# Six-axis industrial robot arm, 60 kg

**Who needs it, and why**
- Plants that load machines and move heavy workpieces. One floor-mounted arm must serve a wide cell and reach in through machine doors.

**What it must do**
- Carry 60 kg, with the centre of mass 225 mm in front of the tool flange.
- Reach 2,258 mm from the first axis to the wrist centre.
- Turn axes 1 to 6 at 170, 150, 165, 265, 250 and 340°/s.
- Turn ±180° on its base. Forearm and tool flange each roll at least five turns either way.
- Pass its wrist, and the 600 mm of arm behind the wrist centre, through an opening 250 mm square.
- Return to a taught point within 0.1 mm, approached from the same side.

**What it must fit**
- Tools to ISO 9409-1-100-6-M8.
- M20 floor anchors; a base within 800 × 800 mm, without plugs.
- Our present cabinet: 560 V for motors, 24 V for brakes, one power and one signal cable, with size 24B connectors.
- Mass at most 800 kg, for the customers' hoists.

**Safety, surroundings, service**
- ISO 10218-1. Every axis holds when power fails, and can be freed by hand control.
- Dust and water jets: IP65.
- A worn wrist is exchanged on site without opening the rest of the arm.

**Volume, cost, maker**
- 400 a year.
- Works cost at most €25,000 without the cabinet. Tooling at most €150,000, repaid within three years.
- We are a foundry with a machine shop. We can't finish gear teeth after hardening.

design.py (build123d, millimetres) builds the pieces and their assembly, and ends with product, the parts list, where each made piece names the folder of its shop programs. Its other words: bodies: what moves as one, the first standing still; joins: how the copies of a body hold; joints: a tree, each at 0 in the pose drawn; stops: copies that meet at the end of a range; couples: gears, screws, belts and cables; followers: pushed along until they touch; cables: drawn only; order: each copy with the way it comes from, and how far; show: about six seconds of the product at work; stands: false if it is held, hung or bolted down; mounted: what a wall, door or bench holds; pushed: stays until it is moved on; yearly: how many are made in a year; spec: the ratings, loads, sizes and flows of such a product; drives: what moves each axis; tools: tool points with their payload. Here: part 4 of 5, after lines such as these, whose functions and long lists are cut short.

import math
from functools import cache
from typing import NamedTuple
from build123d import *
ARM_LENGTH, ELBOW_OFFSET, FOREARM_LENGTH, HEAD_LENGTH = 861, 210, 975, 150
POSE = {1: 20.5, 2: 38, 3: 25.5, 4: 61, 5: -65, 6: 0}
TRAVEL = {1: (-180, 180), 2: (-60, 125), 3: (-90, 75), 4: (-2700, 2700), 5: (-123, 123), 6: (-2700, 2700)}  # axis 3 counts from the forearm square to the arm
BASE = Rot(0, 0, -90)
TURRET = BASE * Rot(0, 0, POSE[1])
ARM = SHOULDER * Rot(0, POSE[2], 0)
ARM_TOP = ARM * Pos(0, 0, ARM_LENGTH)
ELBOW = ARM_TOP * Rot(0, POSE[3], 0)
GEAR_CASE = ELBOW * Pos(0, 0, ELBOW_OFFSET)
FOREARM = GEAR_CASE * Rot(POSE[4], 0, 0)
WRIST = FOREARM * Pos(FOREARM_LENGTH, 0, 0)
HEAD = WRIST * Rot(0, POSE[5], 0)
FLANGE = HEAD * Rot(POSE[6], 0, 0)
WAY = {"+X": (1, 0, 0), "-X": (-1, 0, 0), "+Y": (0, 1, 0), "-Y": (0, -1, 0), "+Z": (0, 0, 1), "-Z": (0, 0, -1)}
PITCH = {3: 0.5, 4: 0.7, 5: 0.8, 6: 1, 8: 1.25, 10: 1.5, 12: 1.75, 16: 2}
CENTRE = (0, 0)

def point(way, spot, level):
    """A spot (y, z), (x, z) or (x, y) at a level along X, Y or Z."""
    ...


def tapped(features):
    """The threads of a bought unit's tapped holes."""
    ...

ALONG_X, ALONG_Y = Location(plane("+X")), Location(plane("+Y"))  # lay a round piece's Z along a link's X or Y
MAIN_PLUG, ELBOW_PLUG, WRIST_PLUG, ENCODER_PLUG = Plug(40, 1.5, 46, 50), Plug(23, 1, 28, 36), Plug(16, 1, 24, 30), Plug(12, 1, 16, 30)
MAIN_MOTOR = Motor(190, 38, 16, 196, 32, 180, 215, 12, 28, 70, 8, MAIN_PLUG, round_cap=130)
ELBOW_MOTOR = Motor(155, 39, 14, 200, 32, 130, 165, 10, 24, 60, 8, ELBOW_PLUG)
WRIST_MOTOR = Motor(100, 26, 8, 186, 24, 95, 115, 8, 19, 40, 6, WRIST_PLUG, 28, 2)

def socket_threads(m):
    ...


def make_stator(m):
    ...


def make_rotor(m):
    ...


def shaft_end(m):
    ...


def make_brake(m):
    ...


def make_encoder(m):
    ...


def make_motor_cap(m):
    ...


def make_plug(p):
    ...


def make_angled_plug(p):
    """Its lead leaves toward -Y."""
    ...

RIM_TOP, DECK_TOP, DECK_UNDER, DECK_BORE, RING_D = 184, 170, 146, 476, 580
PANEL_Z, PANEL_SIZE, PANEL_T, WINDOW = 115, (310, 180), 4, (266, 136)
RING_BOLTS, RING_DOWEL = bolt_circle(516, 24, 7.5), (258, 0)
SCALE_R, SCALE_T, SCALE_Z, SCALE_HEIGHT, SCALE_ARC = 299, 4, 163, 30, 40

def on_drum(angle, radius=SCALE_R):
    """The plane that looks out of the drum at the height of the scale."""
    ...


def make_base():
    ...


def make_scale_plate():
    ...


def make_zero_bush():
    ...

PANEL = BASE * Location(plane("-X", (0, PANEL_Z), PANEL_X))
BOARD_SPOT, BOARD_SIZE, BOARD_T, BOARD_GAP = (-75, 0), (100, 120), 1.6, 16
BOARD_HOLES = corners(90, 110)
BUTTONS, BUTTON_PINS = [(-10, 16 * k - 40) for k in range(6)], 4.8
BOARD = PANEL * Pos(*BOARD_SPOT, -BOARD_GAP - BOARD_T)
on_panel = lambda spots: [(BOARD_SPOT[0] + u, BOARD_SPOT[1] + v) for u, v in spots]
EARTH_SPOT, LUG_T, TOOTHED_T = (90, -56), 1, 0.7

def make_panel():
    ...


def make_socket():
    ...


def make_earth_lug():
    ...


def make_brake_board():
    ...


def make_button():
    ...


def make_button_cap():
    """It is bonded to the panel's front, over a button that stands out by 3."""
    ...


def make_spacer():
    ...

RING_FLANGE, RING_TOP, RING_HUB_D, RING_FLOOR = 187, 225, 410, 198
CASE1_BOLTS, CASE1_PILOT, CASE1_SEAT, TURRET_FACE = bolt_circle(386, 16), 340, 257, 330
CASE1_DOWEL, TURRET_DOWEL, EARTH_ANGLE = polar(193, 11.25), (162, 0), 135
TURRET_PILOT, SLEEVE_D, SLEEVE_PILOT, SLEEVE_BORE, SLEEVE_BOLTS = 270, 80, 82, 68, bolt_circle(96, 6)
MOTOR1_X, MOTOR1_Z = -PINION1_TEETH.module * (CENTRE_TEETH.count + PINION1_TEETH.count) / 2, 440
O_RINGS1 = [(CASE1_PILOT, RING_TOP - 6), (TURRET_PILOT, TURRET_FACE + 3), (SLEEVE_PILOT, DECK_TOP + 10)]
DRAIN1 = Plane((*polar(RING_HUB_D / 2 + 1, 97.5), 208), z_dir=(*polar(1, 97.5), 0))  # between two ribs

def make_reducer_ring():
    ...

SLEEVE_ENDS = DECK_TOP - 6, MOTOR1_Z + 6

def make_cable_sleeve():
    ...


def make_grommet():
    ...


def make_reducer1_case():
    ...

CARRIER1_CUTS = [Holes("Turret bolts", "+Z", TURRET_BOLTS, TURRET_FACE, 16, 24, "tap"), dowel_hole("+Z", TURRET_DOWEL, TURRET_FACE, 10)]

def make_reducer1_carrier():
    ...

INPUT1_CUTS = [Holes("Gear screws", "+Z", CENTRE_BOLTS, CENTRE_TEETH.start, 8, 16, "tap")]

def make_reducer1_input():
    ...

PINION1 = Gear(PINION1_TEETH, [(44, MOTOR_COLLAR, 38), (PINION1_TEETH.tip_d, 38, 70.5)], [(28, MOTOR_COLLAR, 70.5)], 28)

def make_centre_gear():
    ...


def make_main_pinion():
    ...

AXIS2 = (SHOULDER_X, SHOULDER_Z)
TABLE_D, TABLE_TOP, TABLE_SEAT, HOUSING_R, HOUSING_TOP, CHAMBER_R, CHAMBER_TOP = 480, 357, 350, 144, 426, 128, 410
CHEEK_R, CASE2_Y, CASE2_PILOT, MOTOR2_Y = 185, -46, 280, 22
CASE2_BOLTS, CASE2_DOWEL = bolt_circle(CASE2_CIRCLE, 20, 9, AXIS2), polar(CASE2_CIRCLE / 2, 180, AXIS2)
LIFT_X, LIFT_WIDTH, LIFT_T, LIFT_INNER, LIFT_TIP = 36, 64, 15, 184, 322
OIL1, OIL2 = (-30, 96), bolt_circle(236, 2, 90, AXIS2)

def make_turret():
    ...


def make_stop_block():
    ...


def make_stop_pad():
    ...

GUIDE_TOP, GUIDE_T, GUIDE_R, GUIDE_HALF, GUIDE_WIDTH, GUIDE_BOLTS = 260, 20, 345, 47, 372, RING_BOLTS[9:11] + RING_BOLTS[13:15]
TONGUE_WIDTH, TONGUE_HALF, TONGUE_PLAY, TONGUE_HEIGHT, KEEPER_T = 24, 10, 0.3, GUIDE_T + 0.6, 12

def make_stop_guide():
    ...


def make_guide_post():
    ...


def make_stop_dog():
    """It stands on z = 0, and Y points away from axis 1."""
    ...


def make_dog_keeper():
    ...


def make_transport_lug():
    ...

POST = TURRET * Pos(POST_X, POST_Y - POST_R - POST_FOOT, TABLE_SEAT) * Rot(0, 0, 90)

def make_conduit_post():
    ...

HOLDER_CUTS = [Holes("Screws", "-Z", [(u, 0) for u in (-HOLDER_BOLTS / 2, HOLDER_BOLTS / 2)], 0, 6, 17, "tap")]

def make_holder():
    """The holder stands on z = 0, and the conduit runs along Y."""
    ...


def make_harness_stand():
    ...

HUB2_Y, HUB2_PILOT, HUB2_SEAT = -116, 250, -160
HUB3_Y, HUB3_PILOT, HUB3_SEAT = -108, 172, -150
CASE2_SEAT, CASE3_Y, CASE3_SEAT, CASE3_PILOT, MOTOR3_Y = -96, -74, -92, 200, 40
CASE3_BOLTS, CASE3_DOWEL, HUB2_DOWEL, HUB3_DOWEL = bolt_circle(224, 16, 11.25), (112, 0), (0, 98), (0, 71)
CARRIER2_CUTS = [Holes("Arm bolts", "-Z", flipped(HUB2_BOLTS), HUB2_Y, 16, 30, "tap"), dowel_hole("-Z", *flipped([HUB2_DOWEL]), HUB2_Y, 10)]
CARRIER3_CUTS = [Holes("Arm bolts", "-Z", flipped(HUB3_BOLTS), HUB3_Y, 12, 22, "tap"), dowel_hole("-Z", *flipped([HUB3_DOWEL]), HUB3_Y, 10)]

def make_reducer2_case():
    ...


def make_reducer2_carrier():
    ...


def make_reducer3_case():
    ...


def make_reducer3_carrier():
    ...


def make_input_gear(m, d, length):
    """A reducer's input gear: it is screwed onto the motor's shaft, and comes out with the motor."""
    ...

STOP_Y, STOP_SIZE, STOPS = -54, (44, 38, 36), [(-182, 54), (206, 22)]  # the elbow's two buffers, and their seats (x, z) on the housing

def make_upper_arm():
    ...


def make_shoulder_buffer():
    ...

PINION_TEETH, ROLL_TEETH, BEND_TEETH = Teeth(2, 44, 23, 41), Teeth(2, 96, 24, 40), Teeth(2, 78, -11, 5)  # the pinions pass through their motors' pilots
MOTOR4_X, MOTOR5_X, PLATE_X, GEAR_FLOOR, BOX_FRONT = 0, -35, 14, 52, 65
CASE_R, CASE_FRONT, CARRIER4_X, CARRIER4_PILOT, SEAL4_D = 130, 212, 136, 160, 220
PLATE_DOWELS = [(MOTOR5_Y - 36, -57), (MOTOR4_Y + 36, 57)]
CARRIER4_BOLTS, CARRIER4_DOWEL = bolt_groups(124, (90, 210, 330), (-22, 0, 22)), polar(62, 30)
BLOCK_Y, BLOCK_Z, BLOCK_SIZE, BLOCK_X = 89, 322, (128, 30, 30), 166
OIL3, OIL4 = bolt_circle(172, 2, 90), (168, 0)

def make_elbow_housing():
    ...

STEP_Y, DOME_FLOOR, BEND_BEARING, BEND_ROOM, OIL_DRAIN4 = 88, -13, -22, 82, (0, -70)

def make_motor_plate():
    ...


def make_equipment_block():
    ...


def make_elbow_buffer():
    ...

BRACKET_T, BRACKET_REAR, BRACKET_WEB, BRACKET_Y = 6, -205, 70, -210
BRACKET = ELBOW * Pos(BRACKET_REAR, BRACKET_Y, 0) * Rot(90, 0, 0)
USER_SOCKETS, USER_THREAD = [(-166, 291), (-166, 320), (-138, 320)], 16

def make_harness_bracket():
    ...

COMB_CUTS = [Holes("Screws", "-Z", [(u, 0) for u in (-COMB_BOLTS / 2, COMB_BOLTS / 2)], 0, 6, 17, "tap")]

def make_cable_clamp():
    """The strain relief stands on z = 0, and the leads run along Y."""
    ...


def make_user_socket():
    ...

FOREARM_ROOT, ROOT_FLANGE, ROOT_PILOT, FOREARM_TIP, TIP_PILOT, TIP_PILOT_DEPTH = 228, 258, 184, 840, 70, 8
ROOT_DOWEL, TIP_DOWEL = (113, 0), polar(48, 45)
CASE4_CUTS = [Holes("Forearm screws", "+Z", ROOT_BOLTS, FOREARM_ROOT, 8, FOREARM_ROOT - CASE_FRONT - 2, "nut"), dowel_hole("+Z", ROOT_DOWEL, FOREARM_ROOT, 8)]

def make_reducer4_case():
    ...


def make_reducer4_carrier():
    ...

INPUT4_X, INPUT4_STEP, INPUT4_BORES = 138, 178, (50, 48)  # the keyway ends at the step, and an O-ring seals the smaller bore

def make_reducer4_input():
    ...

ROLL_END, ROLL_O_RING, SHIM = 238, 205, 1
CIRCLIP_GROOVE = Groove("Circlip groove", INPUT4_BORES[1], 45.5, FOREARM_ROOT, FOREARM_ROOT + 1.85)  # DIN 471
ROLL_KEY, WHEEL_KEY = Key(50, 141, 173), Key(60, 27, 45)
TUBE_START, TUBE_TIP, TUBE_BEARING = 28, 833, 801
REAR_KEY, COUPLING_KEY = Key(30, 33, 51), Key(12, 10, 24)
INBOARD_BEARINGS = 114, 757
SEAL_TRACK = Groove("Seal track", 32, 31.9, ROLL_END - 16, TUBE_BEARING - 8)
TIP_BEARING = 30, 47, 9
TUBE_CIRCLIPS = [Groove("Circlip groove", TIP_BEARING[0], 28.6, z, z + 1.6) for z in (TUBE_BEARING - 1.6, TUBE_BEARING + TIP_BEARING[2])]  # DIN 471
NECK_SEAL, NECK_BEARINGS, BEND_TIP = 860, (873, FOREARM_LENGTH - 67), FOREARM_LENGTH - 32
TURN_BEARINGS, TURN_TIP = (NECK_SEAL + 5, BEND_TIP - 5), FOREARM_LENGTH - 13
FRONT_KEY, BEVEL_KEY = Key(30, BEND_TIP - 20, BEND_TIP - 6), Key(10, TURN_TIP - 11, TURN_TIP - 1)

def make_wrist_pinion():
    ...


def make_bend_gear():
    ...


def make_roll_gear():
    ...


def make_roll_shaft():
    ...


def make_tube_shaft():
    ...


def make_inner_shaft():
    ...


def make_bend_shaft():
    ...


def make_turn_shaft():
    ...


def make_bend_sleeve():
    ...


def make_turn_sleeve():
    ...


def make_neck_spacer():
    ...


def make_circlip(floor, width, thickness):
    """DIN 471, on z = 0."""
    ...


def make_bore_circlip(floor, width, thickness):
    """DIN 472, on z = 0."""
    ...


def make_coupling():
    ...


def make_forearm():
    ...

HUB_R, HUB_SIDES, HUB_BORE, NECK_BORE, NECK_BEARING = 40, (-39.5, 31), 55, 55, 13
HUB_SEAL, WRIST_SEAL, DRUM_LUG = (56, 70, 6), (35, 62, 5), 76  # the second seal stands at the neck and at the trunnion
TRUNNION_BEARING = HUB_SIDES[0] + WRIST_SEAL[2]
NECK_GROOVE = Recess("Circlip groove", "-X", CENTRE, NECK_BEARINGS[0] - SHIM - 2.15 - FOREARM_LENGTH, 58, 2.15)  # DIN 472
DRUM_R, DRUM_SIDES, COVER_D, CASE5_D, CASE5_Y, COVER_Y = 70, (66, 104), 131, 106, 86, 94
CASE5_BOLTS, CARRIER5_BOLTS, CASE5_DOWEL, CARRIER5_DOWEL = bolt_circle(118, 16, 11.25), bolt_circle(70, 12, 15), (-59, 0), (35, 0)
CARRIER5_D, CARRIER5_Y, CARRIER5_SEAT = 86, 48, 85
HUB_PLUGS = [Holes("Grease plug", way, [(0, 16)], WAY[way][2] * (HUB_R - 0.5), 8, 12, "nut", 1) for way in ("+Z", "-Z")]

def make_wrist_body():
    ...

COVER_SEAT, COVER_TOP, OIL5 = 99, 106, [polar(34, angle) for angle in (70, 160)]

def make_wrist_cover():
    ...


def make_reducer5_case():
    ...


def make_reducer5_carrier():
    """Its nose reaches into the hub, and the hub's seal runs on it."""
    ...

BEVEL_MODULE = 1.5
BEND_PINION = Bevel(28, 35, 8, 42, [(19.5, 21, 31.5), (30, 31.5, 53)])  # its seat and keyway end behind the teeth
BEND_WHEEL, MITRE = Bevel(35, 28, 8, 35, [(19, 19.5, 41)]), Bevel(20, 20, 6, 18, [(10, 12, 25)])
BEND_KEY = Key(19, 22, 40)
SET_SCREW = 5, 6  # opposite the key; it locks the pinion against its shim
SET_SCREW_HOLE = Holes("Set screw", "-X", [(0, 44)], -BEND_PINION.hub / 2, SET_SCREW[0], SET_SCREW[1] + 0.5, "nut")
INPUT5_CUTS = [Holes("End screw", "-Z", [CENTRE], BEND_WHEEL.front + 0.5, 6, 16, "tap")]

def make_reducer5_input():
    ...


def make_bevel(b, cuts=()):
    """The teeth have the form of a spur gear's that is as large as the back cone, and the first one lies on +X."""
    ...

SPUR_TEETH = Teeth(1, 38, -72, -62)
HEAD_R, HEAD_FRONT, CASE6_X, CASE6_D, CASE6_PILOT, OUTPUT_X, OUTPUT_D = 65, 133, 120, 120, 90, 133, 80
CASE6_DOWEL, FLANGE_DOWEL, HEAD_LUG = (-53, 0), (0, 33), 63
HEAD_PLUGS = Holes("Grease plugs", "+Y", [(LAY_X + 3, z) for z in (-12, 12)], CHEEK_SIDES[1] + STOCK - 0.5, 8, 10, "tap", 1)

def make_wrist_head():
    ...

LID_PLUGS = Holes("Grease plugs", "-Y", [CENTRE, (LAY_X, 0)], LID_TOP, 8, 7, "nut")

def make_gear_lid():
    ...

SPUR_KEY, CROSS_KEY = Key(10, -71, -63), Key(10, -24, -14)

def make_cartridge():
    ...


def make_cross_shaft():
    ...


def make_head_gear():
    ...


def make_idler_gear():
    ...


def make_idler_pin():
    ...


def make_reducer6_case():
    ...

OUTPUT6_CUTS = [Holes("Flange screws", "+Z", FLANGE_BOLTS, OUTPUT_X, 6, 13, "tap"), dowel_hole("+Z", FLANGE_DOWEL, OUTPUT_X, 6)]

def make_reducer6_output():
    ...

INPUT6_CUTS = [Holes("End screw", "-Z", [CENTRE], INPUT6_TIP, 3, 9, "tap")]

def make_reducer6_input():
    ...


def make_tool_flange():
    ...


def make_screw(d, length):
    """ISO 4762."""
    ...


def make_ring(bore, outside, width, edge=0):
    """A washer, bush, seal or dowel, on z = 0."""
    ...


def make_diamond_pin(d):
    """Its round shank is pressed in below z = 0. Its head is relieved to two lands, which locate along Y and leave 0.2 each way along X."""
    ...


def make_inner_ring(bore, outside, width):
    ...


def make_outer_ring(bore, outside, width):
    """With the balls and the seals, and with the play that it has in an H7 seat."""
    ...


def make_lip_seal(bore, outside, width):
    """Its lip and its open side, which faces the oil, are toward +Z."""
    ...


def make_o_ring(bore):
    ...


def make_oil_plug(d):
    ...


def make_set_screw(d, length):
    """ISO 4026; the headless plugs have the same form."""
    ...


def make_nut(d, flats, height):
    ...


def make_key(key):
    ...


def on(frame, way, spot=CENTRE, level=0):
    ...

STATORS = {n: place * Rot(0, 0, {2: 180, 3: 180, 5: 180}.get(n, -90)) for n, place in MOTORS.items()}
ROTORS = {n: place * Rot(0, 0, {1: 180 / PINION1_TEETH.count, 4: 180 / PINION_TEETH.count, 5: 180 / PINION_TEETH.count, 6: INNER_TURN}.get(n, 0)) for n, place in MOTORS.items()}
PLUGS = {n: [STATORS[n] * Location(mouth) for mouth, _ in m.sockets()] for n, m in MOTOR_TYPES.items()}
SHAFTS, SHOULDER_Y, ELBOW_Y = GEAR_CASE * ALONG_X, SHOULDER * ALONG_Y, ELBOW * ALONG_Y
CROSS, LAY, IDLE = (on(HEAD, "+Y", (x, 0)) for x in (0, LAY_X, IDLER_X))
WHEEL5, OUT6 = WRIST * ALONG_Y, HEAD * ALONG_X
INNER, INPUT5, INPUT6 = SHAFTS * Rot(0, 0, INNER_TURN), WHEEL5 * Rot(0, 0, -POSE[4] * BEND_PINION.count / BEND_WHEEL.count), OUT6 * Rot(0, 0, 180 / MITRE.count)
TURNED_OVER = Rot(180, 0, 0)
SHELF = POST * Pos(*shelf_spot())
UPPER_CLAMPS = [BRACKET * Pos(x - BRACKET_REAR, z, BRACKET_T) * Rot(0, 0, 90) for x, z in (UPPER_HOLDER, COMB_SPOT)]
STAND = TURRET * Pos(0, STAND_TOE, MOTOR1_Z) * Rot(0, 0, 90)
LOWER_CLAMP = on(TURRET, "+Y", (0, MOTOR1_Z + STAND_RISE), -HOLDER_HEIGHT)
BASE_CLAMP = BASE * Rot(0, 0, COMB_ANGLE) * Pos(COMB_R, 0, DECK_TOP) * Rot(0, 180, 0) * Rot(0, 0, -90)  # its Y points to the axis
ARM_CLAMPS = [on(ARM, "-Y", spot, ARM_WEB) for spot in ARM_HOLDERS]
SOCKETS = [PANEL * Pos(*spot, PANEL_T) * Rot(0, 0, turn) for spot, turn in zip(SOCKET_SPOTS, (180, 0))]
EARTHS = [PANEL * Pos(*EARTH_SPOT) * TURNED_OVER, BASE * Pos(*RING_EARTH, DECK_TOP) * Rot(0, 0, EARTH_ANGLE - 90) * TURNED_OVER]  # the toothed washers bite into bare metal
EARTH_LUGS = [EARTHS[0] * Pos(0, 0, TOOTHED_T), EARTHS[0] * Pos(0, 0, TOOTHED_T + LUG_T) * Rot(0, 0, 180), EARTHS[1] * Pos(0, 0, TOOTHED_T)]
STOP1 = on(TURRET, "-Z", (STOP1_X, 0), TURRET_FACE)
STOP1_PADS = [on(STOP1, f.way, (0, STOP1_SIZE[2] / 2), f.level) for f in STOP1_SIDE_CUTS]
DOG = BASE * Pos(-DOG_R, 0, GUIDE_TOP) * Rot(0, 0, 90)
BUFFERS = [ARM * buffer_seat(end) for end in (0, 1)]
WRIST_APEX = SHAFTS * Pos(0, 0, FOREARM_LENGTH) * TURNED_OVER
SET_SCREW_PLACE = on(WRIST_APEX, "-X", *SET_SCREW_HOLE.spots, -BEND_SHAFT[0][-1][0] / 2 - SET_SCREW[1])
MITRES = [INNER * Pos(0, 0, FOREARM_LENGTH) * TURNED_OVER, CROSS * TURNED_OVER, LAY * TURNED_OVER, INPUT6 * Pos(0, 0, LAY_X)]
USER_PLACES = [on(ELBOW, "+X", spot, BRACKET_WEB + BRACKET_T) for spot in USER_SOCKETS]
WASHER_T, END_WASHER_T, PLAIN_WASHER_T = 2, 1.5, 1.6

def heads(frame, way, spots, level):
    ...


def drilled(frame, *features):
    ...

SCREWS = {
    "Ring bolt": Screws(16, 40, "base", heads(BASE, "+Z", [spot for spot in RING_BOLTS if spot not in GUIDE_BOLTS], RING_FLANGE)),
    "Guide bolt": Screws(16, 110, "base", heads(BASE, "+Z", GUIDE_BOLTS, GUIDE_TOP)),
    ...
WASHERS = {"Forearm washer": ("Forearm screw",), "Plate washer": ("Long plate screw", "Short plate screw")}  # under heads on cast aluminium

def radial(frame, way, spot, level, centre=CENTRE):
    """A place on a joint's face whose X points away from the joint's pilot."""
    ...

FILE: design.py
# The dowels by diameter: the joint's place, and the piece that the dowel is pressed into.
# The pilot centres each joint and the dowel only clocks it, so the dowel is a diamond pin, set with its lands square to the radius.
DOWELS = {
    "Main dowel": (10, [(radial(BASE, "+Z", RING_DOWEL, DECK_TOP), "Base-1"), (radial(BASE, "+Z", CASE1_DOWEL, RING_TOP), "Reducer ring-1"), (radial(TURRET, "+Z", TURRET_DOWEL, TURRET_FACE), "Reducer 1 carrier-1"),
                        (radial(TURRET, "-Y", CASE2_DOWEL, CASE2_Y, AXIS2), "Turret-1"), (radial(ARM, "-Y", HUB2_DOWEL, HUB2_Y), "Reducer 2 carrier-1"), (radial(ARM_TOP, "-Y", HUB3_DOWEL, HUB3_Y), "Reducer 3 carrier-1")]),
    "Elbow dowel": (8, [(radial(ELBOW, "-Y", CASE3_DOWEL, CASE3_Y), "Elbow housing-1"), (radial(GEAR_CASE, "+X", CARRIER4_DOWEL, CARRIER4_X), "Elbow housing-1"),
                        (radial(FOREARM, "+X", ROOT_DOWEL, FOREARM_ROOT), "Reducer 4 case-1")]),
    "Wrist dowel": (6, [(radial(FOREARM, "+X", TIP_DOWEL, FOREARM_TIP), "Forearm-1"), (radial(WRIST, "+Y", CASE5_DOWEL, CASE5_Y), "Wrist body-1"), (radial(HEAD, "+Y", CARRIER5_DOWEL, CARRIER5_Y), "Wrist head-1"),
                        (radial(HEAD, "+X", CASE6_DOWEL, CASE6_X), "Wrist head-1"), (radial(FLANGE, "-X", FLANGE_DOWEL, OUTPUT_X), "Tool flange-1"),
                        (radial(GEAR_CASE, "-X", PLATE_DOWELS[1], PLATE_X, PLATE_DOWELS[0]), "Elbow housing-1")]),  # the wrist motors' plate has a round dowel for its pilot
}
GREASE_PLUGS = drilled(WRIST, *HUB_PLUGS) + drilled(HEAD, HEAD_PLUGS, LID_PLUGS)


class Bearing(NamedTuple):
    """Ball bearings of one size. Each seat: its place, the piece in the bore, the piece round it, and the ring that slides on, if one does.
    The other inner rings are pressed on, and the other outer rings bonded in."""
    bought: str
    size: tuple
    seats: list


BEARINGS = {
    "6812": Bearing("sealed ball bearing 6812, 60x78x10", (60, 78, 10), [(SHAFTS * Pos(0, 0, GEAR_FLOOR), "Roll shaft-1", "Elbow housing-1", "outer")]),
    "6809": Bearing("sealed ball bearing 6809, 45x58x7", (45, 58, 7), [(SHAFTS * Pos(0, 0, BEND_BEARING), "Bend gear-1", "Motor plate-1", "outer")]),
    "6906": Bearing("sealed ball bearing 6906, 30x47x9", TIP_BEARING, [(SHAFTS * Pos(0, 0, TUBE_BEARING), "Tube shaft-1", "Forearm-1", "outer")]),
    "6702": Bearing("sealed ball bearing 6702, 15x21x4", (15, 21, 4), [(SHAFTS * Pos(0, 0, z), "Inner shaft-1", "Tube shaft-1", slides) for z, slides in zip(INBOARD_BEARINGS, ("outer", None))]),
    "6006": Bearing("ball bearing 6006, 30x55x13", (30, NECK_BORE, NECK_BEARING), [(SHAFTS * Pos(0, 0, NECK_BEARINGS[1]), "Bend shaft-1", "Wrist body-1", "outer")]),
    "6801": Bearing("BEARING 6801", (12, 21, 5), [(SHAFTS * Pos(0, 0, z), "Turn shaft-1", "Bend shaft-1", slides) for z, slides in zip(TURN_BEARINGS, ("outer", None))]),
    "6907": Bearing("ball bearing 6907, 35x55x10", (35, 55, 10), [(CROSS * Pos(0, 0, TRUNNION_BEARING), "Cartridge-1", "Wrist body-1", "inner"),
                                                                  (SHAFTS * Pos(0, 0, NECK_BEARINGS[0]), "Bend shaft-1", "Wrist body-1", "outer")]),
    "6901": Bearing("BEARING 6901", (12, 24, 6), [*[(place * Pos(0, 0, z), f"Cross shaft-{n}", f"Cartridge-{n}", "outer") for n, place in ((1, CROSS), (2, LAY)) for z in (-57, -32)],
                                                  (IDLE * Pos(0, 0, -70), "Idler pin-1", "Idler gear-1", None)]),
}


def screws(name):
    screw = make_screw(SCREWS[name].d, SCREWS[name].length)
    return [place * screw for place in SCREWS[name].places]


def washers(name):
    d = SCREWS[WASHERS[name][0]].d
    washer = make_ring(d + 0.4, 2 * d, PLAIN_WASHER_T)
    return [place * Pos(0, 0, -PLAIN_WASHER_T) * washer for under in WASHERS[name] for place in SCREWS[under].places]


def dowels(name):
    d, seats = DOWELS[name]
    return copies(make_diamond_pin(d), [place for place, _ in seats])


def rings(name, make):
    ring = make(*BEARINGS[name].size)
    return [place * ring for place, *_ in BEARINGS[name].seats]


def copies(piece, places):
    return [place * piece for place in places]


if __name__ == "__main__":
    main, wrist = (1, 2), (4, 5, 6)
    assembly = Compound(children=[
        BASE * make_base(),  # Base-1
        BASE * make_scale_plate(),  # Scale plate-1
        BASE * Location(on_drum(0, SCALE_R + SCALE_T)) * make_zero_bush(),  # Zero bush-1
        PANEL * make_panel(),  # Connector panel-1
        *copies(make_socket(), SOCKETS),  # Base socket
        *copies(make_ring(6.4, 11, TOOTHED_T), EARTHS),  # Toothed washer
        *copies(make_earth_lug(), EARTH_LUGS),  # Earth lug
        EARTH_LUGS[1] * Pos(0, 0, LUG_T) * make_nut(6, 10, 5.2),  # Earth nut-1
        BOARD * make_brake_board(),  # Brake board-1
        *copies(make_button(), heads(BOARD, "+Z", BUTTONS, BOARD_T)),  # Release button
        *copies(make_button_cap(), heads(PANEL, "+Z", on_panel(BUTTONS), PANEL_T)),  # Button cap
        *copies(make_spacer(), heads(PANEL, "+Z", on_panel(BOARD_HOLES), 0)),  # Board spacer
        BASE * make_reducer_ring(),  # Reducer ring-1
        BASE * make_cable_sleeve(),  # Cable sleeve-1
        BASE * Pos(0, 0, O_RINGS1[2][1]) * make_o_ring(SLEEVE_PILOT - 3.4),  # Sleeve O-ring-1
        *copies(make_grommet(), [on(BASE, way, CENTRE, z) for way, z in zip(("-Z", "+Z"), SLEEVE_ENDS)]),  # Sleeve grommet
        *copies(make_set_screw(8, 8), [BASE * Location(DRAIN1) * Pos(0, 0, -1), on(GEAR_CASE, "-X", OIL_DRAIN4, MOTOR5_X)]),  # Drain plug
        BASE * Pos(0, 0, O_RINGS1[0][1]) * make_o_ring(CASE1_PILOT - 3.4),  # Reducer 1 O-ring-1
        TURRET * Pos(0, 0, O_RINGS1[1][1]) * make_o_ring(TURRET_PILOT - 3.4),  # Turret O-ring-1
        BASE * make_reducer1_case(),  # Reducer 1 case-1
        TURRET * make_reducer1_carrier(),  # Reducer 1 carrier-1
        TURRET * make_reducer1_input(),  # Reducer 1 input-1
        TURRET * make_centre_gear(),  # Centre gear-1
        ROTORS[1] * make_main_pinion(),  # Main pinion-1
        ROTORS[1] * Pos(0, 0, PINION1.outside[-1][2]) * make_ring(8.4, 36, WASHER_T),  # Main pinion washer-1
        TURRET * make_turret(),  # Turret-1
        TURRET * Pos(0, 0, MOTOR1_Z) * TURNED_OVER * make_lip_seal(SLEEVE_D, 100, 10),  # Sleeve seal-1
        on(TURRET, "+Z", OIL1, MOTOR1_Z) * make_oil_plug(16),  # Turret oil plug-1
        *copies(make_transport_lug(), [TURRET * Pos(0, 0, TABLE_SEAT), TURRET * Pos(2 * LIFT_X, 0, TABLE_SEAT) * Rot(0, 0, 180)]),  # Transport lug
        *copies(make_oil_plug(12), heads(TURRET, "+Y", OIL2, MOTOR2_Y)),  # Shoulder oil plug
        STOP1 * make_stop_block(),  # Stop block-1
        *copies(make_stop_pad(), STOP1_PADS),  # Stop pad
        BASE * Pos(0, 0, GUIDE_TOP - GUIDE_T) * make_stop_guide(),  # Stop guide-1
        *copies(make_guide_post(), heads(BASE, "+Z", GUIDE_BOLTS, 0)),  # Guide post
        DOG * make_stop_dog(),  # Stop dog-1
        DOG * Pos(0, 0, -TONGUE_HEIGHT - KEEPER_T) * make_dog_keeper(),  # Dog keeper-1
        STAND * make_harness_stand(),  # Harness stand-1
        POST * make_conduit_post(),  # Conduit post-1
        *copies(make_holder(), [SHELF, UPPER_CLAMPS[0], *ARM_CLAMPS]),  # Conduit holder
        *copies(make_stator(MAIN_MOTOR), [STATORS[n] for n in main]),  # Main motor stator
        *copies(make_rotor(MAIN_MOTOR), [ROTORS[n] for n in main]),  # Main motor rotor
        *copies(make_brake(MAIN_MOTOR), [STATORS[n] for n in main]),  # Main motor brake
        *copies(make_encoder(MAIN_MOTOR), [STATORS[n] for n in main]),  # Main motor encoder
        *copies(make_motor_cap(MAIN_MOTOR), [STATORS[n] for n in main]),  # Main motor cap
        SHOULDER_Y * make_reducer2_case(),  # Reducer 2 case-1
        ARM * ALONG_Y * make_reducer2_carrier(),  # Reducer 2 carrier-1
        ROTORS[2] * make_input_gear(MAIN_MOTOR, 44, 124),  # Reducer 2 input-1
        SHOULDER_Y * Pos(0, 0, CASE2_Y + 8) * make_o_ring(CASE2_PILOT - 3.4),  # Reducer 2 O-ring-1
        ARM * make_upper_arm(),  # Upper arm-1
        *copies(make_shoulder_buffer(), BUFFERS),  # Shoulder buffer
        ELBOW_Y * make_reducer3_case(),  # Reducer 3 case-1
        ARM_TOP * ALONG_Y * make_reducer3_carrier(),  # Reducer 3 carrier-1
        ROTORS[3] * make_input_gear(ELBOW_MOTOR, 40, 134),  # Reducer 3 input-1
        ELBOW_Y * Pos(0, 0, CASE3_Y + 8) * make_o_ring(CASE3_PILOT - 3.4),  # Reducer 3 O-ring-1
        ELBOW * make_elbow_housing(),  # Elbow housing-1
        on(ELBOW, "+Z", OIL4, ELBOW_OFFSET + CASE_R - 7) * make_oil_plug(12),  # Elbow oil plug-1
        *copies(make_oil_plug(8), heads(ELBOW, "+Y", OIL3, MOTOR3_Y)),  # Reducer 3 oil plug
        *copies(make_elbow_buffer(), [on(ELBOW, "-Z", (x, STOP_Y), z) for x, z in STOPS]),  # Elbow buffer
        STATORS[3] * make_stator(ELBOW_MOTOR),  # Elbow motor stator-1
        ROTORS[3] * make_rotor(ELBOW_MOTOR),  # Elbow motor rotor-1
        STATORS[3] * make_brake(ELBOW_MOTOR),  # Elbow motor brake-1
        STATORS[3] * make_encoder(ELBOW_MOTOR),  # Elbow motor encoder-1
        STATORS[3] * make_motor_cap(ELBOW_MOTOR),  # Elbow motor cap-1
        GEAR_CASE * make_motor_plate(),  # Motor plate-1
        on(GEAR_CASE, "+X", PLATE_DOWELS[0], PLATE_X - 7) * make_ring(0, 6, 16, 0.6),  # Plate dowel-1
        *copies(make_stator(WRIST_MOTOR), [STATORS[n] for n in wrist]),  # Wrist motor stator
        *copies(make_rotor(WRIST_MOTOR), [ROTORS[n] for n in wrist]),  # Wrist motor rotor
        *copies(make_brake(WRIST_MOTOR), [STATORS[n] for n in wrist]),  # Wrist motor brake
        *copies(make_encoder(WRIST_MOTOR), [STATORS[n] for n in wrist]),  # Wrist motor encoder
        *copies(make_motor_cap(WRIST_MOTOR), [STATORS[n] for n in wrist]),  # Wrist motor cap
        *copies(make_plug(MAIN_PLUG), [PLUGS[n][0] for n in main]),  # Main motor plug
        PLUGS[3][0] * make_plug(ELBOW_PLUG),  # Motor plug-1
        *copies(make_plug(ENCODER_PLUG), [PLUGS[n][1] for n in (1, 2, 3)]),  # Encoder plug
        *copies(make_angled_plug(WRIST_PLUG), [PLUGS[n][0] for n in wrist]),  # Angled plug
        *copies(make_angled_plug(ENCODER_PLUG), [PLUGS[n][1] for n in wrist]),  # Angled encoder plug
        *copies(make_wrist_pinion(), [ROTORS[4], ROTORS[5]]),  # Wrist pinion
        *copies(make_ring(6.4, 25, WASHER_T), [ROTORS[n] * Pos(0, 0, PINION_TEETH.end) for n in (4, 5)]),  # Wrist pinion washer
        *copies(make_equipment_block(), [ELBOW * Pos(BLOCK_X, side * BLOCK_Y, BLOCK_Z) for side in (-1, 1)]),  # Equipment block
        BRACKET * make_harness_bracket(),  # Harness bracket-1
        *copies(make_cable_clamp(), [UPPER_CLAMPS[1], LOWER_CLAMP, BASE_CLAMP]),  # Cable clamp
        *copies(make_user_socket(), USER_PLACES),  # User socket
        *copies(make_nut(USER_THREAD, 20, 5), [place * Pos(0, 0, -BRACKET_T - 5) for place in USER_PLACES]),  # Lock nut
        SHAFTS * make_roll_gear(),  # Roll gear-1
        SHAFTS * make_roll_shaft(),  # Roll shaft-1
        SHAFTS * make_key(ROLL_KEY),  # Roll key-1
        SHAFTS * make_key(WHEEL_KEY),  # Wheel key-1
        SHAFTS * Pos(0, 0, ROLL_END) * TURNED_OVER * make_lip_seal(SEAL_TRACK.floor, 42.1, 5),  # Tube seal-1
        SHAFTS * Pos(0, 0, ROLL_O_RING) * make_o_ring(INPUT4_BORES[1] - 3.4),  # Roll O-ring-1
        SHAFTS * Pos(0, 0, CIRCLIP_GROOVE.start) * make_circlip(CIRCLIP_GROOVE.floor, 4, 1.75),  # Roll circlip-1
        SHAFTS * make_reducer4_input(),  # Reducer 4 input-1
        SHAFTS * make_reducer4_carrier(),  # Reducer 4 carrier-1
        FOREARM * ALONG_X * make_reducer4_case(),  # Reducer 4 case-1
        SHAFTS * Pos(0, 0, CASE_FRONT) * TURNED_OVER * make_lip_seal(190, SEAL4_D, 15),  # Roll seal-1
        SHAFTS * make_bend_gear(),  # Bend gear-1
        SHAFTS * make_tube_shaft(),  # Tube shaft-1
        SHAFTS * make_key(REAR_KEY),  # Rear key-1
        *copies(make_circlip(TUBE_CIRCLIPS[0].floor, 2.8, 1.5), [SHAFTS * Pos(0, 0, z) for z in (TUBE_BEARING - 1.5, TUBE_CIRCLIPS[1].start)]),  # Tube circlip
        SHAFTS * Pos(0, 0, TUBE_START + 4) * TURNED_OVER * make_lip_seal(15, 22.1, 4),  # Inner seal-1
        INNER * make_inner_shaft(),  # Inner shaft-1
        INNER * make_coupling(),  # Coupling-1
        INNER * make_key(COUPLING_KEY),  # Coupling key-1
        FOREARM * ALONG_X * make_forearm(),  # Forearm-1
        SHAFTS * make_neck_spacer(),  # Neck spacer-1
        SHAFTS * make_bend_sleeve(),  # Bend sleeve-1
        INNER * make_turn_sleeve(),  # Turn sleeve-1
        WRIST * make_wrist_body(),  # Wrist body-1
        SHAFTS * make_bend_shaft(),  # Bend shaft-1
        SHAFTS * make_key(FRONT_KEY),  # Front key-1
        INNER * make_turn_shaft(),  # Turn shaft-1
        SHAFTS * Pos(0, 0, NECK_BEARINGS[0] - SHIM) * make_ring(45.1, 54.9, SHIM),  # Neck shim-1
        SHAFTS * Pos(0, 0, NECK_BEARINGS[0] - SHIM - 2) * make_bore_circlip(NECK_GROOVE.d, 4, 2),  # Neck circlip-1
        *copies(make_lip_seal(*WRIST_SEAL), [SHAFTS * Pos(0, 0, NECK_SEAL), WHEEL5 * Pos(0, 0, HUB_SIDES[0])]),  # Wrist seal
        SHAFTS * Pos(0, 0, NECK_SEAL) * make_lip_seal(12, 22.1, 4),  # Turn seal-1
        WRIST_APEX * make_bevel(BEND_PINION, [SET_SCREW_HOLE]),  # Bend bevel pinion-1
        SET_SCREW_PLACE * make_set_screw(*SET_SCREW),  # Pinion set screw-1
        WRIST_APEX * Pos(0, 0, BEND_PINION.end) * make_ring(30.1, 42, SHIM),  # Bend pinion shim-1
        INPUT5 * make_bevel(BEND_WHEEL),  # Bend bevel wheel-1
        INPUT5 * Pos(0, 0, BEND_WHEEL.end) * make_ring(19.1, 26, SHIM),  # Bend wheel shim-1
        INPUT5 * Pos(0, 0, BEND_WHEEL.front - WASHER_T) * make_ring(6.4, 25, WASHER_T),  # Bend wheel washer-1
        INPUT5 * make_key(BEND_KEY),  # Bend key-1
        *copies(make_bevel(MITRE), MITRES),  # Turn bevel
        *copies(make_ring(10.1, 16, SHIM), [place * Pos(0, 0, MITRE.end) for place in MITRES]),  # Turn bevel shim
        INNER * Pos(0, 0, BEND_TIP) * make_ring(10.1, 15, FOREARM_LENGTH - MITRE.end - SHIM - BEND_TIP),  # Mitre spacer-1
        *copies(make_ring(3.2, 14, END_WASHER_T), [MITRES[k] * Pos(0, 0, MITRE.front - END_WASHER_T) for k in (0, 3)]),  # Mitre washer
        *copies(make_key(CROSS_KEY), [place * TURNED_OVER for place in MITRES]),  # Bevel key
        WHEEL5 * Pos(0, 0, HUB_SIDES[1]) * TURNED_OVER * make_lip_seal(*HUB_SEAL),  # Hub seal-1
        *copies(make_set_screw(8, 8), GREASE_PLUGS),  # Grease plug
        WHEEL5 * make_reducer5_case(),  # Reducer 5 case-1
        CROSS * make_reducer5_carrier(),  # Reducer 5 carrier-1
        INPUT5 * make_reducer5_input(),  # Reducer 5 input-1
        WHEEL5 * Pos(0, 0, CASE5_Y - 10) * make_o_ring(CASE5_D - 3.4),  # Reducer 5 O-ring-1
        WHEEL5 * make_wrist_cover(),  # Wrist cover-1
        *copies(make_oil_plug(8), heads(WHEEL5, "+Z", OIL5, COVER_TOP)),  # Wrist oil plug
        HEAD * make_wrist_head(),  # Wrist head-1
        *copies(make_cartridge(), [CROSS, LAY]),  # Cartridge
        *copies(make_cross_shaft(), [CROSS, LAY]),  # Cross shaft
        *copies(make_head_gear(), [CROSS, LAY]),  # Head gear
        *copies(make_key(SPUR_KEY), [CROSS, LAY]),  # Head gear key
        IDLE * make_idler_pin(),  # Idler pin-1
        IDLE * Rot(0, 0, 180 / SPUR_TEETH.count) * make_idler_gear(),  # Idler gear-1
        HEAD * make_gear_lid(),  # Gear lid-1
        OUT6 * make_reducer6_case(),  # Reducer 6 case-1
        INPUT6 * make_reducer6_input(),  # Reducer 6 input-1
        FLANGE * ALONG_X * make_reducer6_output(),  # Reducer 6 output-1
        OUT6 * Pos(0, 0, 114) * make_o_ring(CASE6_PILOT - 3.4),  # Reducer 6 O-ring-1
        FLANGE * ALONG_X * make_tool_flange(),  # Tool flange-1
        *rings("6812", make_inner_ring),  # Bearing 6812 inner
        *rings("6812", make_outer_ring),  # Bearing 6812 outer
        *rings("6809", make_inner_ring),  # Bearing 6809 inner
        *rings("6809", make_outer_ring),  # Bearing 6809 outer
        *rings("6906", make_inner_ring),  # Bearing 6906 inner
        *rings("6906", make_outer_ring),  # Bearing 6906 outer
        *rings("6006", make_inner_ring),  # Bearing 6006 inner
        *rings("6006", make_outer_ring),  # Bearing 6006 outer
        *rings("6702", make_inner_ring),  # Bearing 6702 inner
        *rings("6702", make_outer_ring),  # Bearing 6702 outer
        *rings("6801", make_inner_ring),  # Bearing 6801 inner
        *rings("6801", make_outer_ring),  # Bearing 6801 outer
        *rings("6907", make_inner_ring),  # Bearing 6907 inner
        *rings("6907", make_outer_ring),  # Bearing 6907 outer
        *rings("6901", make_inner_ring),  # Bearing 6901 inner
        *rings("6901", make_outer_ring),  # Bearing 6901 outer
        *dowels("Main dowel"),  # Main dowel
        *dowels("Elbow dowel"),  # Elbow dowel
        *dowels("Wrist dowel"),  # Wrist dowel
        *washers("Forearm washer"),  # Forearm washer
        *washers("Plate washer"),  # Plate washer
        *screws("Ring bolt"),  # Ring bolt
        *screws("Guide bolt"),  # Guide bolt
        *screws("Dog screw"),  # Dog screw
        *screws("Base clamp screw"),  # Base clamp screw
        *screws("Reducer 1 bolt"),  # Reducer 1 bolt
        *screws("Scale screw"),  # Scale screw
        *screws("Bush screw"),  # Bush screw
        *screws("Panel screw"),  # Panel screw
        *screws("Socket screw"),  # Socket screw
        *screws("Earth screw"),  # Earth screw
        *screws("Ring earth screw"),  # Ring earth screw
        *screws("Sleeve screw"),  # Sleeve screw
        *screws("Spacer screw"),  # Spacer screw
        *screws("Board screw"),  # Board screw
        *screws("Centre gear screw"),  # Centre gear screw
        *screws("Turret bolt"),  # Turret bolt
        *screws("Motor 1 screw"),  # Motor 1 screw
        *screws("Motor 2 screw"),  # Motor 2 screw
        *screws("Pinion 1 screw"),  # Pinion 1 screw
        *screws("Input 2 screw"),  # Input 2 screw
        *screws("Input 3 screw"),  # Input 3 screw
        *screws("Stand screw"),  # Stand screw
        *screws("Lower clamp screw"),  # Lower clamp screw
        *screws("Reducer 2 bolt"),  # Reducer 2 bolt
        *screws("Lug screw"),  # Lug screw
        *screws("Stop screw"),  # Stop screw
        *screws("Pad screw"),  # Pad screw
        *screws("Post screw"),  # Post screw
        *screws("Holder screw"),  # Holder screw
        *screws("Shoulder bolt"),  # Shoulder bolt
        *screws("Elbow bolt"),  # Elbow bolt
        *screws("Shoulder buffer screw"),  # Shoulder buffer screw
        *screws("Arm holder screw"),  # Arm holder screw
        *screws("Reducer 3 bolt"),  # Reducer 3 bolt
        *screws("Motor 3 screw"),  # Motor 3 screw
        *screws("Reducer 4 bolt"),  # Reducer 4 bolt
        *screws("Wrist motor screw"),  # Wrist motor screw
        *screws("Pinion 4 screw"),  # Pinion 4 screw
        *screws("Pinion 5 screw"),  # Pinion 5 screw
        *screws("Long plate screw"),  # Long plate screw
        *screws("Short plate screw"),  # Short plate screw
        *screws("Block screw"),  # Block screw
        *screws("Bracket screw"),  # Bracket screw
        *screws("Clamp screw"),  # Clamp screw
        *screws("Elbow buffer screw"),  # Elbow buffer screw
        *screws("Forearm screw"),  # Forearm screw
        *screws("Wrist screw"),  # Wrist screw
        *screws("Cover screw"),  # Cover screw
        *screws("Mitre screw"),  # Mitre screw
        *screws("Input 6 screw"),  # Input 6 screw
        *screws("Bend wheel screw"),  # Bend wheel screw
        *screws("Reducer 5 screw"),  # Reducer 5 screw
        *screws("Trunnion screw"),  # Trunnion screw
        *screws("Lid screw"),  # Lid screw

        *screws("Reducer 6 screw"),  # Reducer 6 screw
        *screws("Flange screw"),  # Flange screw
    ])


# ---------------------------------------------------------------- product
SILVER, BLACK = "#c9cbce paint", "#1b1b1d paint"
IRON, ALUMINIUM, GEAR_STEEL, SHAFT_STEEL, PLATE_STEEL = "ductile iron", "aluminium A356", "case-hardening steel 16MnCr5", "alloy steel 42CrMo4", "structural steel S355"
RATIO = {1: 34.86, 2: 156, 3: 129, 4: 36.57, 5: 41, 6: 50}  # of the reducers alone


def made(name, material, finish):
    return {name: {"folder": name.lower().replace(" ", "_"), "material": material, "finish": finish}}


def bought(name, what, finish="steel", material="steel", **more):
    return {name: {"bought": what, "finish": finish, "material": material, **more}}


def motor(name, m, rating, kilograms):
    """The five parts of one motor, with their shares of its mass."""
    what = f"AC servo motor {rating}, with shaft seal, 24 V brake, PTC thermal protector in the winding and geared multiturn encoder without battery"
    shares = {"stator": 0.6, "rotor": 0.26, "brake": 0.09, "encoder": 0.01, "cap": 0.04}
    threads = {"rotor": tapped(shaft_end(m)), "stator": socket_threads(m)}
    return {f"{name} {part}": {"bought": what, "finish": BLACK if part in ("stator", "cap") else "steel", "material": "steel", "grams": round(1000 * kilograms * share), "threads": threads.get(part, [])}
            for part, share in shares.items()}


def reducer(n, what, **parts):
    """The parts of one reducer, each with its finish, kilograms and tapped holes."""
    return {f"Reducer {n} {part}": {"bought": f"{what}, {RATIO[n]}:1", "finish": finish, "material": "steel", "grams": round(1000 * kilograms), "threads": tapped(cuts)} for part, (finish, kilograms, cuts) in parts.items()}


def male(d, pitch, length):
    return [{"male": True, "d": d, "pitch": pitch, "from": [0, 0, 0], "to": [0, 0, -length]}]


def female(d, pitch, length):
    return [{"male": False, "d": d, "pitch": pitch, "from": [0, 0, 0], "to": [0, 0, length]}]


BEND_BEVELS, TURN_BEVELS = (f"straight bevel gear, case-hardened, lapped in pairs and bored to order, module {BEVEL_MODULE}, {b.count}:{b.mate} teeth" for b in (BEND_PINION, MITRE))
PIECES = {
    **made("Base", IRON, SILVER), **made("Reducer ring", IRON, SILVER), **made("Turret", IRON, SILVER), **made("Upper arm", IRON, SILVER),
    **made("Elbow housing", ALUMINIUM, SILVER), **made("Motor plate", ALUMINIUM, SILVER), **made("Forearm", ALUMINIUM, SILVER),
    **made("Wrist body", IRON, SILVER), **made("Wrist head", IRON, SILVER), **made("Gear lid", ALUMINIUM, SILVER),
    **made("Wrist cover", "steel C45", SILVER), **made("Neck spacer", "aluminium 6061-T6", "aluminium"),
    **made("Scale plate", "stainless steel 304", "stainless steel"), **made("Zero bush", "stainless steel 303", "stainless steel"),
    **made("Connector panel", "steel DC01", BLACK), **made("Harness bracket", PLATE_STEEL, BLACK), **made("Conduit post", PLATE_STEEL, BLACK),
    **made("Transport lug", PLATE_STEEL, SILVER), **made("Equipment block", "steel C45", SILVER), **made("Brake board", "FR4", "green"),
    **made("Cable sleeve", "steel C45", "steel"), **made("Roll shaft", SHAFT_STEEL, "steel"), **made("Tube shaft", SHAFT_STEEL, "steel"), **made("Inner shaft", SHAFT_STEEL, "steel"),
    **made("Cross shaft", SHAFT_STEEL, "steel"), **made("Idler pin", SHAFT_STEEL, "steel"), **made("Cartridge", "steel C45", "steel"),
    **made("Tool flange", SHAFT_STEEL, "blackened steel"),
    **{name: piece for gear in ("Centre gear", "Main pinion", "Wrist pinion", "Roll gear", "Bend gear", "Head gear", "Idler gear") for name, piece in made(gear, GEAR_STEEL, "steel").items()},
    **made("Harness stand", PLATE_STEEL, BLACK), **made("Stop block", "steel C45", BLACK),
    **made("Stop guide", PLATE_STEEL, "zinc steel"), **made("Guide post", PLATE_STEEL, "zinc steel"), **made("Stop dog", "steel C45", "zinc steel"), **made("Dog keeper", PLATE_STEEL, "zinc steel"),
    **made("Bend shaft", SHAFT_STEEL, "steel"), **made("Turn shaft", SHAFT_STEEL, "steel"), **made("Bend sleeve", SHAFT_STEEL, "steel"), **made("Turn sleeve", SHAFT_STEEL, "steel"),
    **made("Main dowel", SHAFT_STEEL, "steel"), **made("Elbow dowel", SHAFT_STEEL, "steel"), **made("Wrist dowel", SHAFT_STEEL, "steel"),
    **motor("Main motor", MAIN_MOTOR, "560 V 5 kW, 30 N m at 1600 rpm, 70 N m peak, 4000 rpm at most", 27),
    **motor("Elbow motor", ELBOW_MOTOR, "560 V 3 kW, 15 N m at 1900 rpm, 40 N m peak, 4000 rpm at most", 17),
    **motor("Wrist motor", WRIST_MOTOR, "560 V 1.3 kW, 5.5 N m at 2250 rpm, 14 N m peak, 4500 rpm at most", 6.5),
    **reducer(1, "hollow two-stage cycloidal reducer with main bearings and seals, 3200 N m", case=(SILVER, 27, []), carrier=("blackened steel", 38, CARRIER1_CUTS), input=("steel", 7, INPUT1_CUTS)),
    **reducer(2, "two-stage cycloidal reducer with main bearings and seal, 3900 N m", case=(SILVER, 15, []), carrier=("steel", 29, CARRIER2_CUTS), input=("steel", 1, [])),
    **reducer(3, "two-stage cycloidal reducer with main bearings and seal, 1600 N m", case=(SILVER, 6, []), carrier=("steel", 14, CARRIER3_CUTS), input=("steel", 1, [])),
    **reducer(4, "hollow two-stage cycloidal reducer with main bearings, input bearings and front seals, 490 N m", case=(SILVER, 7, CASE4_CUTS), carrier=("steel", 8, []), input=("steel", 1.2, [])),
    **reducer(5, "two-stage cycloidal reducer with main bearings, seals and input shaft, 245 N m", case=("blackened steel", 1.7, []), carrier=("steel", 2.2, []), input=("steel", 0.3, INPUT5_CUTS)),
    **reducer(6, "flat cycloidal reducer with cross roller bearing, seal and input shaft, 120 N m", case=("blackened steel", 0.8, []), output=("steel", 0.9, OUTPUT6_CUTS), input=("steel", 0.15, INPUT6_CUTS)),
    **bought("Bend bevel pinion", BEND_BEVELS, threads=tapped([SET_SCREW_HOLE])), "Pinion set screw": {"bought": "ISO4026 M{}x{}".format(*SET_SCREW)},
    **bought("Bend bevel wheel", BEND_BEVELS), **bought("Turn bevel", TURN_BEVELS),
    **bought("Coupling", "rigid shaft coupling 19 to 12 with keyways"),
    **{name: piece for place, size in (("Roll", "471 48x1.75"), ("Tube", "471 30x1.5"), ("Neck", "472 55x2"))
       for name, piece in bought(f"{place} circlip", f"circlip DIN {size}", "blackened steel", "spring steel", flexible=True).items()},
    **bought("Mitre spacer", "spacer sleeve 10x15x6"), **bought("Mitre washer", "shaft end washer 3.2x14x1.5"), **bought("Bend wheel washer", "shaft end washer 6.4x25x2"),
    **{name: {"bought": f"ISO7089 M{SCREWS[under[0]].d}"} for name, under in WASHERS.items()},
    **bought("Neck shim", "shim ring DIN 988 45x55x1"), **bought("Bend pinion shim", "shim ring DIN 988 30x42x1"), **bought("Bend wheel shim", "shim ring DIN 988 19x26x1"),
    **bought("Turn bevel shim", "shim ring DIN 988 10x16x1"),
    **{name: piece for label, key in (("Roll key", ROLL_KEY), ("Wheel key", WHEEL_KEY), ("Rear key", REAR_KEY), ("Front key", FRONT_KEY), ("Coupling key", COUPLING_KEY), ("Bend key", BEND_KEY), ("Bevel key", CROSS_KEY), ("Head gear key", SPUR_KEY))
       for name, piece in bought(label, key.name()).items()},
    **bought("Main pinion washer", "shaft end washer 8.4x36x2"), **bought("Wrist pinion washer", "shaft end washer 6.4x25x2"), "Plate dowel": {"bought": "ISO2338 6x16"},
    **bought("Sleeve seal", "lip seal 80x100x10", "black rubber", "rubber FKM"), **bought("Roll seal", "lip seal 190x220x15", "black rubber", "rubber FKM"), **bought("Hub seal", "lip seal 56x70x6", "black rubber", "rubber FKM"),
    **bought("Tube seal", "lip seal 32x42x5", "black rubber", "rubber FKM"), **bought("Inner seal", "lip seal 15x22x4", "black rubber", "rubber FKM"),
    **bought("Wrist seal", "lip seal 35x62x5", "black rubber", "rubber FKM"), **bought("Turn seal", "lip seal 12x22x4", "black rubber", "rubber FKM"),
    **bought("Sleeve grommet", "edge grommet 68 for a tube's mouth", "black rubber", "rubber EPDM"),
    **{f"{name} O-ring": {"bought": f"ORING {d - 4}x2", "material": "rubber NBR"}
       for name, d in (("Reducer 1", CASE1_PILOT), ("Turret", TURRET_PILOT), ("Reducer 2", CASE2_PILOT), ("Reducer 3", CASE3_PILOT), ("Reducer 5", CASE5_D), ("Reducer 6", CASE6_PILOT),
                       ("Sleeve", SLEEVE_PILOT), ("Roll", INPUT4_BORES[1]))},
    **{name: piece for place, d in (("Turret", 16), ("Shoulder", 12), ("Elbow", 12), ("Reducer 3", 8), ("Wrist", 8))
       for name, piece in bought(f"{place} oil plug", f"screw plug M{d} with sealing ring", "zinc steel", threads=male(d, PITCH[d], min(0.75 * d, 10))).items()},
    **{name: piece for use in ("Drain", "Grease") for name, piece in bought(f"{use} plug", "headless screw plug M8, coated with sealant", "zinc steel", threads=male(8, PITCH[8], 8)).items()},
    **bought("Earth lug", "ring terminal M6 for 6 mm2", "tin", "copper"), "Earth nut": {"bought": "ISO4032 M6"},
    **bought("Toothed washer", "toothed lock washer DIN 6797 A 6.4", "zinc steel"),
    **bought("Shoulder buffer", "polyurethane stop buffer 64x48x45 on a steel plate", "black plastic", "plastic", grams=280), **bought("Elbow buffer", "polyurethane stop buffer 44x38x36 on a steel plate", "black plastic", "plastic", grams=120),
    **bought("Stop pad", "polyurethane stop pad 64x48x30 on a steel plate", "#3a3a3c plastic", "plastic", grams=180),
    **bought("Conduit holder", "holder for corrugated conduit NW 48", "black plastic", "PA6", threads=tapped(HOLDER_CUTS)), **bought("Cable clamp", "strain relief frame for leads", "#3a3a3c plastic", "PA6", threads=tapped(COMB_CUTS)),
    **bought("User socket", "bulkhead socket M16 for the tool's signals or air", "nickel", "brass", threads=male(USER_THREAD, 1.5, 16)), **bought("Lock nut", "lock nut M16x1.5", "nickel", "brass", threads=female(USER_THREAD, 1.5, 5)),
    **{name: piece for label, p, what, grams in (("Main motor plug", MAIN_PLUG, "motor plug M40, 630 V 70 A", 320), ("Motor plug", ELBOW_PLUG, "motor plug M23, 630 V 30 A", 110),
                                                 ("Angled plug", WRIST_PLUG, "motor plug M16, angled, 630 V 14 A", 70), ("Encoder plug", ENCODER_PLUG, "signal plug M12, 8 poles, 30 V 2 A", 30),
                                                 ("Angled encoder plug", ENCODER_PLUG, "signal plug M12, angled, 8 poles, 30 V 2 A", 35))
       for name, piece in bought(label, f"keyed {what}", "nickel", "brass", grams=grams, threads=male(p.thread, p.pitch, 8)).items()},
    **bought("Base socket", "heavy-duty bulkhead socket size 24B, 690 V 40 A", "light grey paint", "aluminium", grams=420),
    **bought("Release button", "push button for boards, 24 V 6 A", "black plastic", "plastic"), **bought("Button cap", "soft sealing cap 14x5 for a push button", "black rubber", "rubber EPDM"), **bought("Board spacer", "hexagon spacer M3x16", "brass", "brass", threads=female(3, 0.5, -BOARD_GAP)),
    **{f"Bearing {name} {ring}": {"bought": b.bought, "finish": "steel", "material": "steel"} for name, b in BEARINGS.items() for ring in ("inner", "outer")},
    **{name: {"bought": f"ISO4762 M{s.d}x{s.length}", "finish": "zinc steel" if name in ("Shoulder bolt", "Elbow bolt", "Forearm screw", "Bracket screw", "Reducer 3 bolt", "Lug screw", "Post screw", "Scale screw", "Bush screw", "Earth screw", "Ring earth screw") else "blackened steel"}
       for name, s in SCREWS.items()},
}


def named(name, *numbers):
    return [f"{name}-{n}" for n in numbers]


def every(name):
    """The copies of a set of screws or washers."""
    return named(name, *range(1, sum(len(SCREWS[screw].places) for screw in WASHERS.get(name, [name])) + 1))


def single(*names):
    return [name if name[-1].isdigit() and "-" in name[-3:] else f"{name}-1" for name in names]


def fixed_parts(name, n):
    return [f"{name} motor {part}-{n}" for part in ("stator", "brake", "encoder", "cap")]


BODIES = {
    "base": single("Base", "Reducer ring", "Cable sleeve", "Reducer 1 case"),
    "stop dog": single("Stop dog", "Dog keeper"),
    "turret": [*single("Turret", "Reducer 1 carrier", "Sleeve seal", "Turret oil plug", "Conduit post", "Conduit holder", "Reducer 2 case", "Reducer 2 O-ring"), *named("Transport lug", 1, 2),
               *single("Turret O-ring", "Harness stand", "Cable clamp-2"), *named("Shoulder oil plug", 1, 2),
               *fixed_parts("Main", 1), *fixed_parts("Main", 2), *named("Main motor plug", 1, 2), *named("Encoder plug", 1, 2), "Stop block-1", *named("Stop pad", 1, 2)],
    "centre gear": single("Centre gear", "Reducer 1 input"),
    "rotor 1": single("Main motor rotor", "Main pinion", "Main pinion washer"),
    "rotor 2": single("Main motor rotor-2", "Reducer 2 input"),
    "upper arm": single("Upper arm", "Reducer 2 carrier", "Reducer 3 carrier", *named("Shoulder buffer", 1, 2), *named("Conduit holder", 3, 4)),
    "elbow": [*single("Elbow housing", "Reducer 3 case", "Reducer 3 O-ring", "Elbow oil plug", "Drain plug-2", "Elbow buffer", "Elbow buffer-2", "Motor plate", "Harness bracket", "Cable clamp", "Conduit holder-2", "Reducer 4 carrier", "Roll seal"),
              *fixed_parts("Elbow", 1), *[part for n in (1, 2, 3) for part in fixed_parts("Wrist", n)], "Motor plug-1", "Encoder plug-3", *named("Angled plug", 1, 2, 3), *named("Angled encoder plug", 1, 2, 3), "Plate dowel-1",
              *named("Equipment block", 1, 2), *named("Reducer 3 oil plug", 1, 2), *named("User socket", 1, 2, 3), *named("Lock nut", 1, 2, 3)],
    "rotor 3": single("Elbow motor rotor", "Reducer 3 input"),
    "rotor 4": single("Wrist motor rotor", "Wrist pinion", "Wrist pinion washer"),
    "rotor 5": single("Wrist motor rotor-2", "Wrist pinion-2", "Wrist pinion washer-2"),
    "roll gear": single("Roll gear", "Roll shaft", "Roll key", "Wheel key", "Tube seal", "Roll O-ring", "Roll circlip", "Reducer 4 input"),
    "tube shaft": single("Tube shaft", "Bend gear", "Rear key", "Inner seal", *named("Tube circlip", 1, 2), "Bend sleeve", "Bend shaft", "Turn seal", "Front key", "Bend bevel pinion", "Pinion set screw", "Bend pinion shim"),
    "inner shaft": single("Wrist motor rotor-3", "Coupling", "Coupling key", "Inner shaft", "Turn sleeve", "Turn shaft", "Bevel key", "Turn bevel", "Turn bevel shim", "Mitre spacer", "Mitre washer"),
    "forearm": single("Forearm", "Reducer 4 case", "Neck spacer", "Neck shim", "Neck circlip", "Wrist body", "Hub seal", *named("Wrist seal", 1, 2), "Reducer 5 case", "Reducer 5 O-ring", "Wrist cover",
                      *named("Wrist oil plug", 1, 2), *named("Grease plug", 1, 2)),
    "bend input": single("Reducer 5 input", "Bend bevel wheel", "Bend key", "Bend wheel shim", "Bend wheel washer"),
    "head": single("Wrist head", "Reducer 5 carrier", "Cartridge", "Cartridge-2", "Idler pin", "Gear lid", "Reducer 6 case", "Reducer 6 O-ring", *named("Grease plug", 3, 4, 5, 6)),
    "cross shaft": single("Cross shaft", "Head gear", "Head gear key", "Bevel key-2", "Turn bevel-2", "Turn bevel shim-2"),
    "idler": single("Idler gear"),
    "lay shaft": single("Cross shaft-2", "Head gear-2", "Head gear key-2", "Bevel key-3", "Turn bevel-3", "Turn bevel shim-3"),
    "turn input": single("Reducer 6 input", "Turn bevel-4", "Bevel key-4", "Turn bevel shim-4", "Mitre washer-2"),
    "flange": single("Tool flange", "Reducer 6 output"),
}
BEARING_FITS = [[f"Bearing {name} {ring}-{n}", holder, None if ring == slides else join] for name, b in BEARINGS.items() for n, (_, *holders, slides) in enumerate(b.seats, 1)
                for ring, holder, join in zip(("inner", "outer"), holders, ("press", "glue"))]
DOWEL_FITS = [[f"{name}-{n}", holder, "press"] for name, (_, seats) in DOWELS.items() for n, (_, holder) in enumerate(seats, 1)]
for copy, holder, _ in BEARING_FITS + DOWEL_FITS:
    next(body for body in BODIES.values() if holder in body).append(copy)
for name, s in SCREWS.items():
    BODIES[s.body] += every(name)
for name, under in WASHERS.items():
    BODIES[SCREWS[under[0]].body] += every(name)

PRESS_FITS = [
    ("Sleeve seal", "Turret"), ("Roll seal", "Elbow housing"), ("Hub seal", "Wrist body"), ("Plate dowel", "Elbow housing"),
    ("Tube seal", "Roll shaft"), ("Sleeve grommet", "Cable sleeve"), ("Sleeve grommet-2", "Cable sleeve"), ("Roll gear", "Roll shaft"), ("Bend gear", "Tube shaft"),
    ("Inner seal", "Tube shaft"), ("Coupling", "Wrist motor rotor-3"), ("Bend bevel pinion", "Bend shaft"), ("Bend bevel wheel", "Reducer 5 input"),
    ("Wrist seal", "Wrist body"), ("Wrist seal-2", "Wrist body"), ("Turn seal", "Bend shaft"),
    ("Turn bevel-2", "Cross shaft"), ("Head gear", "Cross shaft"), ("Turn bevel-3", "Cross shaft-2"), ("Head gear-2", "Cross shaft-2"), ("Idler pin", "Wrist head"),
]


def direction(frame, way):
    return list((frame * Pos(WAY[way])).position - frame.position)


def spot_in(frame, *xyz):
    return list((frame * Pos(*xyz)).position)


def hinge(name, parent, child, frame, way, level=0, axis=None):
    travel = {"range": [end - POSE[axis] for end in TRAVEL[axis]]} if axis else {}
    return {"name": name, "type": "hinge", "on": parent, "moves": child, "at": spot_in(frame, *point(way, CENTRE, level)), "axis": direction(frame, way), **travel}
